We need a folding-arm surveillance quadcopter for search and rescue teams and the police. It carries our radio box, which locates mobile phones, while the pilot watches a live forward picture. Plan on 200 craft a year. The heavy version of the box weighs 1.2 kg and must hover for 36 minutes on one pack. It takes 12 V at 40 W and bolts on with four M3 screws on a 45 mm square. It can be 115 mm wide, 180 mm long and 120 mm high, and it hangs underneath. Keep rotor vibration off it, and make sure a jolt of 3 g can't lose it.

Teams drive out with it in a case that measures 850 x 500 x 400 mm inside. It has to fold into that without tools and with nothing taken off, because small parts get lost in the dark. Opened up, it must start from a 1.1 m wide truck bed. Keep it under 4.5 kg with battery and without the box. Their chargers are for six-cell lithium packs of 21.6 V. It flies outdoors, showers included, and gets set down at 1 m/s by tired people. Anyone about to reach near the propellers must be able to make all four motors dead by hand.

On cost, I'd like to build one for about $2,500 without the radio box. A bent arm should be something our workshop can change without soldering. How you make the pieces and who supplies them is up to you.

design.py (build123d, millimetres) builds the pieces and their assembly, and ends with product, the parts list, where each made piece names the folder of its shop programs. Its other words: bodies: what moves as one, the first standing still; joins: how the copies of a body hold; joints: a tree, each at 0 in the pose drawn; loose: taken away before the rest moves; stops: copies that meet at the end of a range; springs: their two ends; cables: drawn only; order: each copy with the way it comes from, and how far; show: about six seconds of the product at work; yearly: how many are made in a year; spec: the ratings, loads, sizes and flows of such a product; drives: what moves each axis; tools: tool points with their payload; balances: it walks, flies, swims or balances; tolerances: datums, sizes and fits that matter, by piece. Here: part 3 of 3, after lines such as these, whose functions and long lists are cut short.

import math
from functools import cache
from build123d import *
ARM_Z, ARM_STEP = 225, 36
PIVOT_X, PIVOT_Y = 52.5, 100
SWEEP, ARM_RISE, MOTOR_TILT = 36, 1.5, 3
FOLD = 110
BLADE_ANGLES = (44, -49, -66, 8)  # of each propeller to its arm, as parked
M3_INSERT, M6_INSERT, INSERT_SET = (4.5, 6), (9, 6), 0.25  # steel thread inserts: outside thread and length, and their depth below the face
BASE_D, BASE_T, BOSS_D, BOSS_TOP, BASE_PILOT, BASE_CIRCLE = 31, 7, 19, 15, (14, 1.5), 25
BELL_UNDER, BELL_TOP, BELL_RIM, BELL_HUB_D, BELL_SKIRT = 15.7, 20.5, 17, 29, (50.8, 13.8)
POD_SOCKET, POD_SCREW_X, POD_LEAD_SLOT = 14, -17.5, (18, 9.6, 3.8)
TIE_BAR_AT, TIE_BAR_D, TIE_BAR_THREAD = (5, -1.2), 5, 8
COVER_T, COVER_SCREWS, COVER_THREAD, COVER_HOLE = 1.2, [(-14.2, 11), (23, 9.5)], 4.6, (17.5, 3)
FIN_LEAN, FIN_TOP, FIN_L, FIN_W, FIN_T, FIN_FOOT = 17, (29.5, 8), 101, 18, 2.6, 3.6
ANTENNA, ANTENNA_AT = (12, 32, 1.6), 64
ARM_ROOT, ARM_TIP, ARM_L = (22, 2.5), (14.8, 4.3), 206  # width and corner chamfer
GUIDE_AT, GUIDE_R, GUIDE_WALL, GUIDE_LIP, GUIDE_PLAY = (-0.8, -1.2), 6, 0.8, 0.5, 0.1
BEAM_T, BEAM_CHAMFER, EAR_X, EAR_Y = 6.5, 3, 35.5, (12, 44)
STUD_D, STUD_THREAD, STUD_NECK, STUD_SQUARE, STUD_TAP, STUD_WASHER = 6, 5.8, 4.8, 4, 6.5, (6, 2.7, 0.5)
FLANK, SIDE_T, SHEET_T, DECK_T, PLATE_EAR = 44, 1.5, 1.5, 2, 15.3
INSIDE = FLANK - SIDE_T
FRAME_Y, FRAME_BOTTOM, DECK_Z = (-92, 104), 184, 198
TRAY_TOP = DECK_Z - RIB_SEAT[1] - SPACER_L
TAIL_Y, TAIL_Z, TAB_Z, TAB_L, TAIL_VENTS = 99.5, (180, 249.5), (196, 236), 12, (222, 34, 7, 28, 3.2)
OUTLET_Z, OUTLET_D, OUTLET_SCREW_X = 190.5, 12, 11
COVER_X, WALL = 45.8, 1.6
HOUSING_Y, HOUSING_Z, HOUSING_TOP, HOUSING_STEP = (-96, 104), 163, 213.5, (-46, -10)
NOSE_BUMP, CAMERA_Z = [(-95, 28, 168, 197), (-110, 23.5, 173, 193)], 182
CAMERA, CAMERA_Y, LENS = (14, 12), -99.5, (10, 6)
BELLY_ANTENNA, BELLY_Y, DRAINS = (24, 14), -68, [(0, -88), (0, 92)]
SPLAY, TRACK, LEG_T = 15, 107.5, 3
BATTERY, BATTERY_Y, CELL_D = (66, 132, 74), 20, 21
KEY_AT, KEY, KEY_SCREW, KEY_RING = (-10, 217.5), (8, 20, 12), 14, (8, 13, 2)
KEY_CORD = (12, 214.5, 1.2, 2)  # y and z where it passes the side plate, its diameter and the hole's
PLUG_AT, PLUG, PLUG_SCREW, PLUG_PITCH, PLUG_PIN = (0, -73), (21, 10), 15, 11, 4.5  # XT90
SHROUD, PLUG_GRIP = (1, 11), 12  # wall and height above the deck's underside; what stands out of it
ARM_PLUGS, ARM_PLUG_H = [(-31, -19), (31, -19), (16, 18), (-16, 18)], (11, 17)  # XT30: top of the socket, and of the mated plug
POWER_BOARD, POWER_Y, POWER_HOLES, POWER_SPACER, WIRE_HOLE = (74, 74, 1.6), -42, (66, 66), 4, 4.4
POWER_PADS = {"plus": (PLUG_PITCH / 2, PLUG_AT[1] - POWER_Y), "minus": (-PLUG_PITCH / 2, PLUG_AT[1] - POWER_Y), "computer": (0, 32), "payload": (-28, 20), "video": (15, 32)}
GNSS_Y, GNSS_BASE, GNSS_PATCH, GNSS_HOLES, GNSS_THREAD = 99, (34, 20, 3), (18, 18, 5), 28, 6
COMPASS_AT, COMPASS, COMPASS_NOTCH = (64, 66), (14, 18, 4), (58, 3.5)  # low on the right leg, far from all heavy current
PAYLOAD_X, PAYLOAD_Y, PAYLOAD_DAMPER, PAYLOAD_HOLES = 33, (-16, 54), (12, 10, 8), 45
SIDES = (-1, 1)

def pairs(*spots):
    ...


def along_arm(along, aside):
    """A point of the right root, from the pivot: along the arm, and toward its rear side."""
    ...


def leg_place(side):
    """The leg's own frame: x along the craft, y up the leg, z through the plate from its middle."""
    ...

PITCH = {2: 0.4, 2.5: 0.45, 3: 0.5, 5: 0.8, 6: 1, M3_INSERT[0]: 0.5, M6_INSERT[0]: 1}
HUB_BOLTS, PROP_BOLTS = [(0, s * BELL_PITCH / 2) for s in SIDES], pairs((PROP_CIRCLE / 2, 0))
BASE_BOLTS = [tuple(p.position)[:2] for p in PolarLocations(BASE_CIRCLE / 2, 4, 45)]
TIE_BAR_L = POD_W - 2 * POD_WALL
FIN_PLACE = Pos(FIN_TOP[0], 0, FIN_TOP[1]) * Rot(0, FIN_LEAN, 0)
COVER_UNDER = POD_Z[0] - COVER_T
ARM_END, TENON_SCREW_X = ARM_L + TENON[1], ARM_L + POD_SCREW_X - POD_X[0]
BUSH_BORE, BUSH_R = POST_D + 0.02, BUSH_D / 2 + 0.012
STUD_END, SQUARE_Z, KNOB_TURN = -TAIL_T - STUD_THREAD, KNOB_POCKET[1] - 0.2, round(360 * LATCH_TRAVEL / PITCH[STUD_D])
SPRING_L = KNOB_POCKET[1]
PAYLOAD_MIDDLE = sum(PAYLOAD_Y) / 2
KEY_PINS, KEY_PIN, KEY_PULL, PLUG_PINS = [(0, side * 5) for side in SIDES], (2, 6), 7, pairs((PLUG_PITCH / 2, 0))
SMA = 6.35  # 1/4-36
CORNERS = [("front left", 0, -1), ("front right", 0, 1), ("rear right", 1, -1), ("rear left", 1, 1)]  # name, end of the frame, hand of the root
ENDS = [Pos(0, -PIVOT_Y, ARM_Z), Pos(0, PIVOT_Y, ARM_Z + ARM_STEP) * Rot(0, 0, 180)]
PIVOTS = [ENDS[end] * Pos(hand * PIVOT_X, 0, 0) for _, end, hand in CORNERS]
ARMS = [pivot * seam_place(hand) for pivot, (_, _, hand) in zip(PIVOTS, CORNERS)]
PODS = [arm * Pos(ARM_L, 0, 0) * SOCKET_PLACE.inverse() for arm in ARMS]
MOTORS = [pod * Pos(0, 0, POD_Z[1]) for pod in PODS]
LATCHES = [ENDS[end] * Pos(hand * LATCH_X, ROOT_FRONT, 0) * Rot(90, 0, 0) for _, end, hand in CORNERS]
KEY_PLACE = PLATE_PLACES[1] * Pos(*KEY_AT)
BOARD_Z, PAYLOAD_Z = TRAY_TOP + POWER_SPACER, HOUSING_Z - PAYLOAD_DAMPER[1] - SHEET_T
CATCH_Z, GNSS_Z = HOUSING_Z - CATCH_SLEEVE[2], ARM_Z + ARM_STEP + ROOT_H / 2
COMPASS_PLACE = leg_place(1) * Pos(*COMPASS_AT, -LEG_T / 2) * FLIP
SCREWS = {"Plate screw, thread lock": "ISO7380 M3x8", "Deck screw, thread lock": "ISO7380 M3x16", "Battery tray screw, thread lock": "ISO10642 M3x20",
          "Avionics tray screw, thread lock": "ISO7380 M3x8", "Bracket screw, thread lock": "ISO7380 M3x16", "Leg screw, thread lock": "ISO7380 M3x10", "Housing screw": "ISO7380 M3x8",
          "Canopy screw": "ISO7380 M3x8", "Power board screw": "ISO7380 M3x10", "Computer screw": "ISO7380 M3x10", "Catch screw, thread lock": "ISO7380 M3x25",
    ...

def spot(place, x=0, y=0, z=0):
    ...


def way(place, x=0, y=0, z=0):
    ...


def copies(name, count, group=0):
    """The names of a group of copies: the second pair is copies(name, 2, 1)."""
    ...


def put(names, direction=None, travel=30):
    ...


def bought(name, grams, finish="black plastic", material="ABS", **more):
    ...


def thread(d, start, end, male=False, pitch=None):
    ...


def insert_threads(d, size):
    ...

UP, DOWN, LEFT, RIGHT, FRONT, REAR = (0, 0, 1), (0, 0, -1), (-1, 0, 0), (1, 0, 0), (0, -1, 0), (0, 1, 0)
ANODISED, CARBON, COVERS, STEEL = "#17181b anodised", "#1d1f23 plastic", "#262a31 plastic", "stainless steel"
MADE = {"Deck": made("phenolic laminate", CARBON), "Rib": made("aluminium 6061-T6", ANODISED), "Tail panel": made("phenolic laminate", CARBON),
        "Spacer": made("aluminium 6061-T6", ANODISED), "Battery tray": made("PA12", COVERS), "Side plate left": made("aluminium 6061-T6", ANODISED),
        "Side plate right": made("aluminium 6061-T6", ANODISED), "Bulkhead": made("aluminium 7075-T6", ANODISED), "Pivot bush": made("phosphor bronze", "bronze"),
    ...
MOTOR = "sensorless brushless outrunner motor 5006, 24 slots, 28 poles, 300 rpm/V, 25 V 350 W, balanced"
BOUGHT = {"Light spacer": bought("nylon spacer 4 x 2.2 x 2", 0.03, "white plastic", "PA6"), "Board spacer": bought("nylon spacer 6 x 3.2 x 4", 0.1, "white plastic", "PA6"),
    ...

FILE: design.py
          "Camera": bought("pilot's camera 14 x 14, 5 V 1 W", 5, threads=[thread(2, (s * CAMERA[0] / 2, 0, 0), (s * (CAMERA[0] / 2 - 4), 0, 0)) for s in SIDES]),
          "Video antenna": bought("2.4 GHz puck antenna with 1/4-36 bulkhead stud", 8, threads=[thread(SMA, (0, 0, 0), (0, 0, 6), True, 0.706)]),
          "Antenna nut": bought("SMA nut 1/4-36", 0.4, "brass", "brass C360", threads=[thread(SMA, (0, 0, 0), (0, 0, 2), pitch=0.706)]),
          "Payload socket": bought("flanged panel socket, 6 poles, 12 V 5 A and data", 5, threads=[thread(2.5, (x, y, 0), (x, y, -4)) for x, y in pairs((OUTLET_SCREW_X, 0))]),
          "Wire sleeve": bought("silicone sleeving 8 x 0.6, cut to 26", 0.4, "black rubber", "silicone"),
          "Lead grommet": bought("oval silicone grommet for a 9.6 x 3.8 slot", 0.06, "black rubber", "silicone"),
          "Battery pad": bought("self-adhesive silicone strip 12 x 0.8, cut to 64", 0.7, "black rubber", "silicone"),
          "Thermal pad": bought("self-adhesive thermal pad 26 x 18 x 1", 1, "grey rubber", "acrylic"),
          "Speed controller": bought("sensorless brushless motor driver (ESC) 35 A, 6S", 7, "#1f3b2c plastic"),
          "Fin antenna": bought("self-adhesive board antenna with coaxial lead", 1.5),
          "Tie bar": bought("round aluminium standoff M3, 5 x 24", 1, ANODISED, "aluminium 6061-T6",
                            threads=[thread(3, (0, 0, s * TIE_BAR_L / 2), (0, 0, s * (TIE_BAR_L / 2 - TIE_BAR_THREAD))) for s in SIDES]),
          "Motor base": bought(MOTOR, 18, ANODISED, "aluminium 6061-T6", threads=[thread(3, (x, y, 0), (x, y, BASE_T)) for x, y in BASE_BOLTS]),
          "Stator core": bought(MOTOR, 49, "#4d5a50 paint", "electrical steel M270-35A"), "Stator winding": bought(MOTOR, 24, "copper", "copper"),
          "Bell": bought(MOTOR, 32, ANODISED, "aluminium 7075-T6", threads=[thread(3, (x, y, BELL_TOP), (x, y, BELL_UNDER)) for x, y in HUB_BOLTS]),
          "Magnet ring": bought(MOTOR, 12, "nickel", "mild steel S235"),
          **{f"Propeller {turn}": bought(f"carbon-fibre propeller 19 x 6.7 inch, {turn}, balanced, 4 mm bore and 18 mm hole circle", 34, "#8d9194 plastic", "carbon fibre") for turn in ("CCW", "CW")},
          "Latch insert": bought("solid thread insert M6, outside M9 x 1 with locking patch, 6 long", 1.5, STEEL, "stainless steel 304", threads=insert_threads(STUD_D, M6_INSERT)),
          "Canopy insert": bought("solid thread insert M3, outside M4.5 x 0.5 with locking patch, 6 long", 0.4, STEEL, "stainless steel 304", threads=insert_threads(3, M3_INSERT)),
          "Retaining washer": bought("nylon screw retainer M3, 6 x 0.4", 0.01, "white plastic", "PA6"),
          "Disc spring": bought("disc spring DIN 2093 12 x 5.2 x 0.6, free height 0.95, 500 N at 0.25", 0.43, STEEL, "stainless spring steel 301"),
          **{name: {"bought": size, "finish": STEEL, "material": "stainless steel 304"}
             for name, size in (("Knob washer", "ISO7089 M2.5"), ("Bracket washer", "ISO7089 M3"), ("Pivot nut", "ISO7040 M5"))}}
SCREW_FINISH = {"Arm screw, thread lock": "#b8202a paint", **{f"{name} screw, thread lock": STEEL for name in ("Knob", "Pivot", "Play", "Seat")}}
ROOTS, PROPELLERS = ([f"{kinds[k % 2]}-{k // 2 + 1}" for k in range(4)] for kinds in (("Arm root left", "Arm root right"), ("Propeller CCW", "Propeller CW")))
FOLDING_ANGLES = [(SWEEP * hand - a + 90) % 180 - 90 for a, (_, _, hand) in zip(BLADE_ANGLES, CORNERS)]  # turn the inner blades out of the other arms' way


def corner_parts(k):
    """Bodies, joins, joints and order of assembly of one arm."""
    name, end, hand = CORNERS[k]
    one, two = lambda piece: f"{piece}-{k + 1}", lambda piece: copies(piece, 2, k)
    up, down, outward, ahead = way(MOTORS[k], z=1), way(MOTORS[k], z=-1), way(ARMS[k], x=1), way(LATCHES[k], z=1)
    stator, rotor = [*map(one, ("Motor base", "Stator core", "Stator winding"))], [one("Bell"), one("Magnet ring")]
    fin = [one("Fin"), one("Fin antenna")] * (end == 0)
    end_screws = two("Fin screw, thread lock") if fin else copies("Cover screw, thread lock", 2, k + 2)
    set_screws = two("Play screw, thread lock") + two("Seat screw, thread lock")
    bodies = {f"{name} arm": [ROOTS[k], *map(one, ("Pivot post", "Pivot screw, thread lock", "Thrust sleeve", "Pivot nut", "Latch spring", "Wire sleeve", "Arm", "Pod", "Tie bar", "Lead grommet",
                                                   "Pod cover", "Thermal pad", "Speed controller")), *stator, *two("Disc spring"), *set_screws, *end_screws, *fin,
                              *[screw for piece in ("Arm", "Pod", "Tie bar", "Cover") for screw in two(f"{piece} screw, thread lock")], *copies("Motor screw, thread lock", 4, k)],
              f"{name} rotor": [*rotor, one("Propeller hub"), one("Propeller plate"), PROPELLERS[k], *two("Hub screw, thread lock"), *two("Propeller screw, thread lock")],
              f"{name} knob": [*map(one, ("Latch stud", "Latch knob", "Knob washer", "Knob screw, thread lock"))]}
    joins = [[one(a), one(b), "glue"] for a, b in (("Arm", "Pod"), ("Thermal pad", "Pod cover"), ("Speed controller", "Thermal pad"))]
    joins += [[one("Arm"), ROOTS[k], "glue"], [one("Wire sleeve"), ROOTS[k], "press"], [one("Lead grommet"), one("Pod"), "press"],
              [one("Pivot bush"), f"Bulkhead-{end + 1}", "press"], *[[*fin, "glue"]] * bool(fin)]
    other = CORNERS[3 - k][0]
    first = {f"{name} knob": KNOB_TURN, f"{name} rotor": FOLDING_ANGLES[k], f"{other} rotor": FOLDING_ANGLES[3 - k]}
    if end == 0:
        first = {**first, **{f"{rear} knob": KNOB_TURN for rear, _, _ in CORNERS[2:]}, f"{other} fold": FOLD}
    # The latch holds the spread arm; at any other angle it stays by the friction of the sprung sleeve and the upper cheek on the bush.
    joints = [{"name": f"{name} fold", "type": "hinge", "on": "frame", "moves": f"{name} arm", "at": spot(PIVOTS[k]), "axis": [0, 0, hand], "range": [0, FOLD],
               "after": first, "holds_by": [one("Thrust sleeve"), one("Pivot bush")]},
              {"name": f"{name} knob", "type": "screw", "on": f"{name} arm", "moves": f"{name} knob", "at": spot(LATCHES[k]), "axis": ahead, "pitch": PITCH[STUD_D],
               "range": [0, KNOB_TURN], "comes_out": True, "holds_by": [one("Latch knob"), ROOTS[k]]},
              {"name": f"{name} rotor", "type": "hinge", "on": f"{name} arm", "moves": f"{name} rotor", "at": spot(MOTORS[k]), "axis": up}]
    both_flanks = lambda piece: [put(screw, way(PODS[k], y=side)) for screw, side in zip(two(piece), SIDES)]
    cover = {"group": f"{name} cover", "steps": [put(one("Pod cover")), put(one("Thermal pad"), up), put(one("Speed controller"), up)]}
    # The arm is built and wired on the bench; it is exchanged as a whole, by its pivot nut and its plugs.
    arm = {"group": f"{name} arm", "steps": [
        put(ROOTS[k]), put(set_screws, ahead), put(one("Latch stud"), way(LATCHES[k], z=-1)),
        *[put(one(piece), ahead) for piece in ("Latch spring", "Latch knob", "Knob washer", "Knob screw, thread lock")], put(one("Wire sleeve"), outward), put(one("Arm"), outward),
        *[put(screw, way(ARMS[k], z=-side)) for screw, side in zip(two("Arm screw, thread lock"), SIDES)], put(one("Pod"), outward), *both_flanks("Pod screw, thread lock"),
        put(one("Lead grommet"), up), put(stator + rotor, up), put(copies("Motor screw, thread lock", 4, k), down), put(one("Tie bar"), down), *both_flanks("Tie bar screw, thread lock"),
        cover, put(f"@{name} cover", down), put(two("Cover screw, thread lock"), down),
        *([put(fin[0], down), put(fin[1], way(PODS[k] * FIN_PLACE, x=-1), 10)] if fin else []), put(end_screws, down)]}
    hung = [arm, put(f"@{name} arm", ahead, 40), put(one("Pivot post"), DOWN, 40), put(one("Pivot screw, thread lock"), UP),
            *[put(piece, DOWN) for piece in (one("Thrust sleeve"), *two("Disc spring"), one("Pivot nut"))]]
    propeller = [put(one("Propeller hub"), up), put(two("Hub screw, thread lock"), up), put(PROPELLERS[k], up), put(one("Propeller plate"), up), put(two("Propeller screw, thread lock"), up)]
    return bodies, joins, joints, hung, propeller


def bulkhead_steps(end):
    out, back = (FRONT, REAR) if end == 0 else (REAR, FRONT)
    one, two = lambda piece: f"{piece}-{end + 1}", lambda piece: copies(piece, 2, end)
    return [{"group": f"bulkhead {end + 1}", "steps": [
        put(one("Bulkhead")), put(two("Latch insert"), out), put(two("Canopy insert"), UP), *[put(guide, way(ENDS[end], x=side)) for guide, side in zip(two("Wire guide"), SIDES)],
        put(two("Pivot bush"), UP), put(one("End panel"), out), put(one("Light guide"), out),
        put(two("Light spacer"), back), put(one("Light board"), back), put(two("Light screw"), back)]}, put(f"@bulkhead {end + 1}", out, 60)]


def bracket_steps(k, hand, direction):
    return [put(f"Leg bracket {hand}-1", direction), put(copies("Bracket washer", 4, k), direction), put(copies("Bracket screw, thread lock", 4, k), direction)]


PARTS = [corner_parts(k) for k in range(4)]
ORDER = [put("Deck-1"), put(copies("Rib", 3), DOWN), put(copies("Spacer", 6), DOWN), put("Battery tray-1", UP),
         put(copies("Deck screw, thread lock", 2) + copies("Battery tray screw, thread lock", 4), UP),
         # The arming key goes in with its socket here; in use it is plugged in last, from outside
         {"group": "right side", "steps": [put("Side plate right-1"), put(["Arming socket-1", "Arming key-1"], LEFT), put(copies("Socket screw", 2, 1), RIGHT)]},
         {"group": "tail", "steps": [put("Tail panel-1"), put("Payload socket-1", FRONT), put(copies("Socket screw", 2, 2), REAR)]},
         put("@right side", RIGHT), *bracket_steps(1, "right", RIGHT), put("@tail", LEFT), put("Side plate left-1", LEFT), *bracket_steps(0, "left", LEFT),
         *bulkhead_steps(0), *bulkhead_steps(1), put(copies("Plate screw, thread lock", 8), LEFT), put(copies("Plate screw, thread lock", 8, 1), RIGHT),
         # The battery socket is soldered to the power board on the bench, and comes and goes with the tray. All other leads are plugged from above, through the deck.
         {"group": "avionics", "steps": [put("Avionics tray-1"), put(copies("Board spacer", 8), UP), put(["Power board-1", "Flight computer-1", "Data radio-1", "Command receiver-1"], UP),
                                         put(copies("Arm fuse", 4), UP),
                                         put(copies("Power board screw", 4) + copies("Computer screw", 4) + copies("Radio screw", 4), UP)]},
         put(["@avionics", "Battery socket-1"], DOWN, 50), put(copies("Avionics tray screw, thread lock", 6), DOWN), put(copies("Socket screw", 2), UP),
         *[step for part in PARTS for step in part[3]], put("Satellite module-1", UP), put(copies("Satellite screw", 2), UP),
         *[step for k, side in enumerate(SIDES) for step in (put(f"Leg-{k + 1}", way(leg_place(side), y=-1)), put(copies("Leg screw, thread lock", 2, k), way(leg_place(side), z=side)))],
         put("Compass-1", way(COMPASS_PLACE, z=1)),
         {"group": "housing", "steps": [put("Lower housing-1"), put("Camera-1", REAR), put("Camera screw-1", LEFT), put("Camera screw-2", RIGHT),
                                        put("Video antenna-1", DOWN), put("Antenna nut-1", UP)]},
         put("@housing", DOWN, 90), put(copies("Housing screw", 2), LEFT), put(copies("Housing screw", 2, 1), RIGHT), put(copies("Payload damper", 4), DOWN),
         {"group": "payload plate", "steps": [put("Payload plate-1"), put(copies("Payload standoff", 4), UP)]}, put("@payload plate", DOWN),
         *[put(copies(piece, count), DOWN) for piece, count in (("Payload screw, thread lock", 4), ("Catch sleeve", 2), ("Catch washer", 2), ("Catch screw, thread lock", 2))],
         put(copies("Battery pad", 2), UP), put("Battery-1", UP, 90), put("Battery plug-1", UP, 80), {"put": ["Battery strap-1"], "in_place": "threaded"},
         {"group": "canopy", "steps": [put("Canopy-1"), put("Gutter-1", DOWN, 50), put(copies("Canopy screw", 4), UP), put(copies("Retaining washer", 4), DOWN)]}, put("@canopy", UP, 80),
         *[step for part in PARTS for step in part[4]]]


def cable(d, finish, *points):
    """Through (body, point) places; each is passed in the direction between its neighbours, unless a direction follows it."""
    at = [Vector(*p[1]) for p in points]
    legs = [(b - a).normalized() for a, b in zip(at, at[1:])]
    ways = [Vector(*p[2]) if len(p) > 2 else legs[max(k - 1, 0)] + legs[min(k, len(legs) - 1)] for k, p in enumerate(points)]
    return {"d": d, "finish": f"{finish} rubber", "through": [[p[0], list(p[1]), [round(v, 3) for v in w.normalized()]] for p, w in zip(points, ways)]}


def lead_pair(d, *points):
    """Plus and minus side by side in the fuselage."""
    return [cable(d, colour, *inside(*[(p[0] + side * d / 2, *p[1:]) for p in points])) for colour, side in zip(("black", "red"), SIDES)]


def inside(*points):
    """Places in the fuselage: x, y, z, and maybe a direction."""
    return [("frame", p[:3], *p[3:]) for p in points]


def power_pad(at, height=0):
    return at[0], at[1] + POWER_Y, BOARD_Z + POWER_BOARD[2] + height

BEND = GUIDE_R + 1.2  # of the supply leads, three diameters
HINGE_ENTRY, HINGE_TURN = (13.7, -4), (6.9, 0.9, 71)  # along the arm and aside: where a lead leaves the sleeve, and where it meets the guide, with its angle to the arm


def arm_wires(k):
    """Phase leads, supply pair, signal pair and, in a front arm, the antenna lead."""
    name, end, hand = CORNERS[k]
    body, side, pod = f"{name} arm", hand * (1 - 2 * end), PODS[k]
    on = lambda place, *p: (body, spot(place, *p))
    down, inward, aboard = way(pod, z=-1), way(pod, x=-1), (-side, 0, 0)
    wires = [cable(2.4, "black", (*on(MOTORS[k], POD_LEAD_SLOT[0], y, BASE_T - 2.3), down), (*on(pod, POD_LEAD_SLOT[0], y, 4.5), down), (*on(pod, 10.5, y, -3.1), inward))
             for y in (-2.5, 0, 2.5)]

    def run(beside, over, wide=0):
        """Along the arm, then in an S behind the pivot and over the guide's back into the fuselage; wide lays a thin lead outside the pair."""
        (along, aside), (turn_along, turn_aside, angle) = HINGE_ENTRY, HINGE_TURN
        c, s = math.cos(math.radians(angle)), math.sin(math.radians(angle))
        root = lambda *p: (hand * along_arm(*p)[0], along_arm(*p)[1])
        back = GUIDE_AT[1] + BEND + 0.2 + wide
        return [on(ARMS[k], ARM_END, *beside), on(ARMS[k], ARM_L - 20, *beside), on(ARMS[k], 50, hand * wide, over),
                (*on(PIVOTS[k], *root(along, aside + wide), over), way(PIVOTS[k], *root(-1, 0))),
                (*on(PIVOTS[k], *root(turn_along + wide * s, turn_aside + wide * c), over), way(PIVOTS[k], *root(-c, s))),
                *[("frame", spot(PIVOTS[k], hand * x, back, over), aboard) for x in (GUIDE_AT[0], EAR_X - PIVOT_X - 2)]]

    # Inside, each lead lies in a bow that takes up the 11 mm which the hinge gives back as the arm folds.
    def front_bow(over, wide=0):
        return [(side * (20 + wide), -82, ARM_Z + 3 + over, REAR)]

    def rear_bow(y):
        return [(side * 18, y, 245, DOWN), (side * 31, y, 224, DOWN)]

    for colour, pole in (("red", 1), ("black", -1)):
        (x, y, socket), plug = power_pad(ARM_PLUGS[k], ARM_PLUG_H[0]), power_pad(ARM_PLUGS[k], ARM_PLUG_H[1])[2]
        if end == 0:
            y += 2.5 * pole
            home = [*front_bow(1.2 * pole), (side * 25, y - 7, ARM_Z + 1.2 * pole), (x, y, 208, DOWN)]
        else:
            x -= side * 2.5 * pole
            home = [*rear_bow(92.5 - 1.2 * pole), (side * (16 - 1.4 * pole), 91.5, 199, DOWN), *[(side * (16 - 1.4 * pole), at, 189.3, FRONT) for at in (81, 0)], (x, y + 7.5, plug + 7.5, FRONT)]
        wires.append(cable(2.4, colour, on(pod, -6, 1.4 * pole, -1.9), *run((1.4 * pole, -1.5), 1.2 * pole), *inside(*home, (x, y, plug, DOWN), (x, y, socket, DOWN))))
    if end == 0:
        home = [*front_bow(0, 1.8), (side * 25, -68, 214), (side * 24, -58, 197, DOWN), (side * 9, -45, 190, REAR), (side * 9, 6, 189.5, REAR), (side * 9, 15, COMPUTER_PLUG, DOWN)]
    else:
        home = [*rear_bow(89.3), (side * 20, 90, 197, DOWN), (side * 20, 82, 187, FRONT), (side * 14, 61, COMPUTER_PLUG)]
    wires.append(cable(1.4, "white", on(pod, -6, 4, -2.4), *run((3.2, 0.5), 0, 1.7), *inside(*home)))
    if end == 0:
        fin = pod * FIN_PLACE
        tail = [on(fin, -FIN_T / 2 - 0.8, 0, ANTENNA[1] / 2 - ANTENNA_AT), on(pod, 12.6, 0, -27), on(pod, COVER_HOLE[0], 0, COVER_UNDER), on(pod, 17, -5, -1), on(pod, 6, -5, 2.5)]
        home = [*front_bow(1.9, 1.8), (side * 23.5, -69, 214), (side * 22.5, -60, 197, DOWN), (side * 6, -47, 190, REAR), (side * 6, 10, 190), (side * 6, 72, 189.4), (side * 12, 86, TRAY_TOP + 8 - side)]
        wires.append(cable(1.1, "black", *tail, *run((-1, 2.5), 1.9, 1.8), *inside(*home)))
    return wires


# Supply rails
#   Battery, 21.6 V (25.2 full), 65 A peak: pack with its output switch, XT90 plug, two stubs side by side, shunt on the power board.
#   The arming key closes that switch's enable loop through the XT90's signal pins. Pulling the key cuts every drive, and an unplugged pack is dead.
#   Arm outlets, 4 x battery voltage, 16 A peak: a 25 A fuse each on the power board, XT30 plugs, 16 AWG silicone pairs with bullet plugs in the pod, one 35 A controller there, three 16 AWG phase leads to its stator.
#   Each controller is set to draw 16 A at most (350 W), and passes 23 A to the phases at peak torque.
#   12 V, 5 A, converter on the power board: the payload socket alone (40 W), behind a 5 A fuse. It sheds the payload under 15 V.
#   5 V, 3 A, second converter: data radio and camera; flight computer, and from its plugs the receiver, satellite module, compass and both lights. It runs down to 6 V.
# Signals: the flight computer has a pair to each controller (throttle out, speed back; the motors have no encoder or brake), reads volts and amps
#   from the power board, and talks to radio, receiver, satellite module, compass and payload. The left fin serves the radio, the right fin the receiver.
PLUG_Y, PLUG_TOP, PACK_FRONT, COMPUTER_PLUG = PLUG_AT[1], DECK_Z + SHROUD[1] + PLUG_GRIP, BATTERY_Y - BATTERY[1] / 2, BOARD_Z + 6
on_leg = lambda y, up: spot(leg_place(1), y, up, -LEG_T / 2 - 1.2)
CABLES = [
    *[lead for (x, _), colour, pad in zip(PLUG_PINS, ("black", "red"), ("minus", "plus")) for lead in (
        cable(4, colour, *inside((x, PACK_FRONT, PLUG_TOP + 16, FRONT), (x, PLUG_Y + 15, PLUG_TOP + 16, FRONT), (x, PLUG_Y, PLUG_TOP, DOWN))),
        cable(4, colour, *inside((x, PLUG_Y, DECK_Z - 10, DOWN), (*power_pad(POWER_PADS[pad]), DOWN))))],
    *lead_pair(1.1, (0, PACK_FRONT, PLUG_TOP + 16, FRONT), (0, PLUG_Y + 15, PLUG_TOP + 16, FRONT), (0, PLUG_Y, PLUG_TOP, DOWN)),
    *lead_pair(1.1, (8, PLUG_Y + PLUG[1] / 2, DECK_Z - 7, REAR), (26, -55, 193), (32, -53, 203, UP), (INSIDE - 4, -36, 210), (INSIDE - 4, KEY_AT[0] - KEY[0] / 2 - 1, KEY_AT[1] - 5, REAR)),
    *[wire for k in range(4) for wire in arm_wires(k)],
    # The arming key's cord, tied to its ring and knotted behind the side plate; its bow lets the key come out
    cable(KEY_CORD[2], "red", ("arming key", spot(KEY_PLACE, KEY_RING[2], -3, SIDE_T + KEY[2] + 3), REAR),
          *inside((INSIDE + 20, 2, KEY_CORD[1], REAR), (FLANK + 4, *KEY_CORD[:2], LEFT), (INSIDE - 1, *KEY_CORD[:2], LEFT))),
    *lead_pair(1.4, (*power_pad(POWER_PADS["computer"], 4), UP), (0, -2, 187, REAR), (0, 8, 187, REAR), (0, 15, COMPUTER_PLUG, DOWN)),
    *lead_pair(1.8, (*power_pad(POWER_PADS["payload"], 14), UP), (-31, -13, 195.5, REAR), (-34.5, -2, 181.5), (-34.5, 8, 180.5, REAR), (-34.5, 76, 180.5, REAR), (-14, 85, 186), (0, TAIL_Y - 6, OUTLET_Z, REAR)),
    *lead_pair(1.1, (*power_pad(POWER_PADS["video"], 4), UP), (12, -2, 186, REAR), (-9, 40, 187.2), (-9, 72, 187, REAR), (-24, 85, TRAY_TOP + 9)),
    *lead_pair(1.1, (0, CAMERA_Y + CAMERA[1] / 2, CAMERA_Z, REAR), (-14, -80, 189), (-14, -50, 191), (-12, -35, 190), (-12, 10, 189.5), (-12, 72, 188.5), (-19, 85, TRAY_TOP + 9)),
    cable(1.1, "black", *inside((0, BELLY_Y, HOUSING_Z + 6, UP), (0, BELLY_Y + 4, 172.4, REAR), (0, 0, 172.2), (0, 64, 172.2), (-8, 80, TRAY_TOP + 6))),
    *lead_pair(1.1, (-8, GNSS_Y - 8, GNSS_Z, DOWN), (-15, 89.5, 262, DOWN), (-10, 91, 240), (-10, 91, 197, DOWN), (-10, 83, 189, FRONT), (-9, 61, COMPUTER_PLUG)),
    *lead_pair(0.9, on_leg(COMPASS_AT[0] + 4, COMPASS_AT[1] + COMPASS[1] / 2), on_leg(69, 90), on_leg(65, 130), on_leg(52, 166), (COVER_X + 6, COMPASS_NOTCH[0], FRAME_BOTTOM - 2, LEFT),
               (INSIDE - 4, COMPASS_NOTCH[0], FRAME_BOTTOM - 2, LEFT), (28, 52, 186), (23, 50, COMPUTER_PLUG, DOWN)),
    *[lead for side in SIDES for lead in lead_pair(1.1, (side * 4, 61, COMPUTER_PLUG, UP), (side * 7, 71, 185), (side * 20, 84, TRAY_TOP + 8 - side))],
    cable(1.6, "black", *inside((0, 61, COMPUTER_PLUG, UP), (0, 70, 189, REAR), (2, TAIL_Y - 6, OUTLET_Z + 2, REAR))),
    *lead_pair(1.1, (0, -94.5, ARM_Z - 4, REAR), (-18, -84, 214), (-24, -76, 199, DOWN), (-17, -60, 190), (-3, -45, 190), (-3, 6, 190, REAR), (-4, 15, COMPUTER_PLUG, DOWN)),
    *lead_pair(1.1, (0, 94.5, ARM_Z + ARM_STEP - 4, FRONT), (4, 89.5, 249, DOWN), (10, 91, 215), (10, 91, 197, DOWN), (10, 83, 189, FRONT), (9, 61, COMPUTER_PLUG)),
]

PARKED = {f"{name} rotor": -1800 * hand + angle for (name, _, hand), angle in zip(CORNERS, FOLDING_ANGLES)}
SHOW = [{"light": True, "move": PARKED, "seconds": 3.5, "steady": True},
        {"move": {"arming key": KEY_PULL, **{f"{name} knob": KNOB_TURN for name, _, _ in CORNERS}}, "seconds": 1.2},
        *[{"move": {f"{name} fold": FOLD for name, end, _ in CORNERS if end == folding}, "seconds": 1.2} for folding in (1, 0)]]

product = {
    "name": "Folding-arm surveillance quadcopter",
    "yearly": 200,
    "pieces": {**{name: {"folder": name.lower().replace(" ", "_"), **piece} for name, piece in MADE.items()}, **BOUGHT,
               **{name: {"bought": size, "material": "stainless steel 304", "finish": SCREW_FINISH.get(name, "blackened steel")} for name, size in SCREWS.items()}},
    "bodies": {"frame": ["Deck-1"], **{name: members for part in PARTS for name, members in part[0].items()}, "arming key": ["Arming key-1"]},
    # The strap closes by hook and loop, the battery's plug holds by its sprung contacts, and the fuses are soldered
    "joins": [*[join for part in PARTS for join in part[1]], *[[f"{piece}-{k}", f"End panel-{k}", "glue"] for piece in ("Light guide", "Bulkhead") for k in (1, 2)],
              ["Battery strap-1", "Battery-1", "tie"], ["Compass-1", "Leg-2", "glue"], ["Gutter-1", "Canopy-1", "glue"],
              *[[fuse, "Power board-1", "glue"] for fuse in copies("Arm fuse", 4)],
              *[[seat, "Payload plate-1", "press"] for seat in copies("Payload standoff", 4)],
              ["Battery plug-1", "Battery socket-1", "press"], *[[pad, "Battery tray-1", "glue"] for pad in copies("Battery pad", 2)]],
    "joints": [*[joint for part in PARTS for joint in part[2]],
               # The key sticks by its sprung contacts, and pulls right out
               {"name": "arming key", "type": "slide", "on": "frame", "moves": "arming key", "at": spot(KEY_PLACE), "axis": list(RIGHT), "range": [0, KEY_PULL], "loose": True}],
    "stops": [{"joint": f"{name} fold", "at": at, "between": [ROOTS[k], f"Bulkhead-{end + 1}"]} for k, (name, end, _) in enumerate(CORNERS) for at in (0, FOLD)],
    "springs": [{"copy": f"Latch spring-{k + 1}", "from": [f"{name} arm", spot(LATCHES[k])], "to": [f"{name} knob", spot(LATCHES[k], z=SPRING_L)]} for k, (name, _, _) in enumerate(CORNERS)],
    # Loaded hover takes 0.3 N m at 3,100 rpm. Peak torque and top speed don't come together: 350 W turn a propeller at 4,400 rpm, for 26 N.
    "drives": [{"joint": f"{name} rotor", "by": [f"Stator core-{k + 1}", f"Magnet ring-{k + 1}"], "rated": 0.35, "peak": 0.7, "speed": 28800} for k, (name, _, _) in enumerate(CORNERS)],
    # The legs leave room for a payload 130 mm wide.
    "tools": [{"on": "Payload plate-1", "at": [0, PAYLOAD_MIDDLE, PAYLOAD_Z], "payload_kg": 1.2}],
    "balances": True,
    "tolerances": {
        "Pivot bush": {"general": "ISO 2768-fH", "features": [{"at": [BUSH_R, 0, 0], "size": "js6"}, {"at": [BUSH_BORE / 2, 0, 0], "size": "H7"}]}},
    "cables": CABLES,
    "order": ORDER,
    "show": SHOW,
    "spec": {"grams": 3500, "volts": 21.6, "watts": 490, "run_hours": 0.6, "use": "outdoor", "mates": [["Motor base-1", f"PCD {BASE_CIRCLE}"], ["Payload plate-1", f"holes {PAYLOAD_HOLES}"]],
             # An arm joint holds 13 N m, twice the moment of full thrust; the payload pulls 3 g.
             "loads": [{"on": "Pod-2", "newtons": 52, "way": list(UP), "at": spot(MOTORS[1])}, {"on": "Payload plate-1", "newtons": 36, "way": list(DOWN)}]},
}
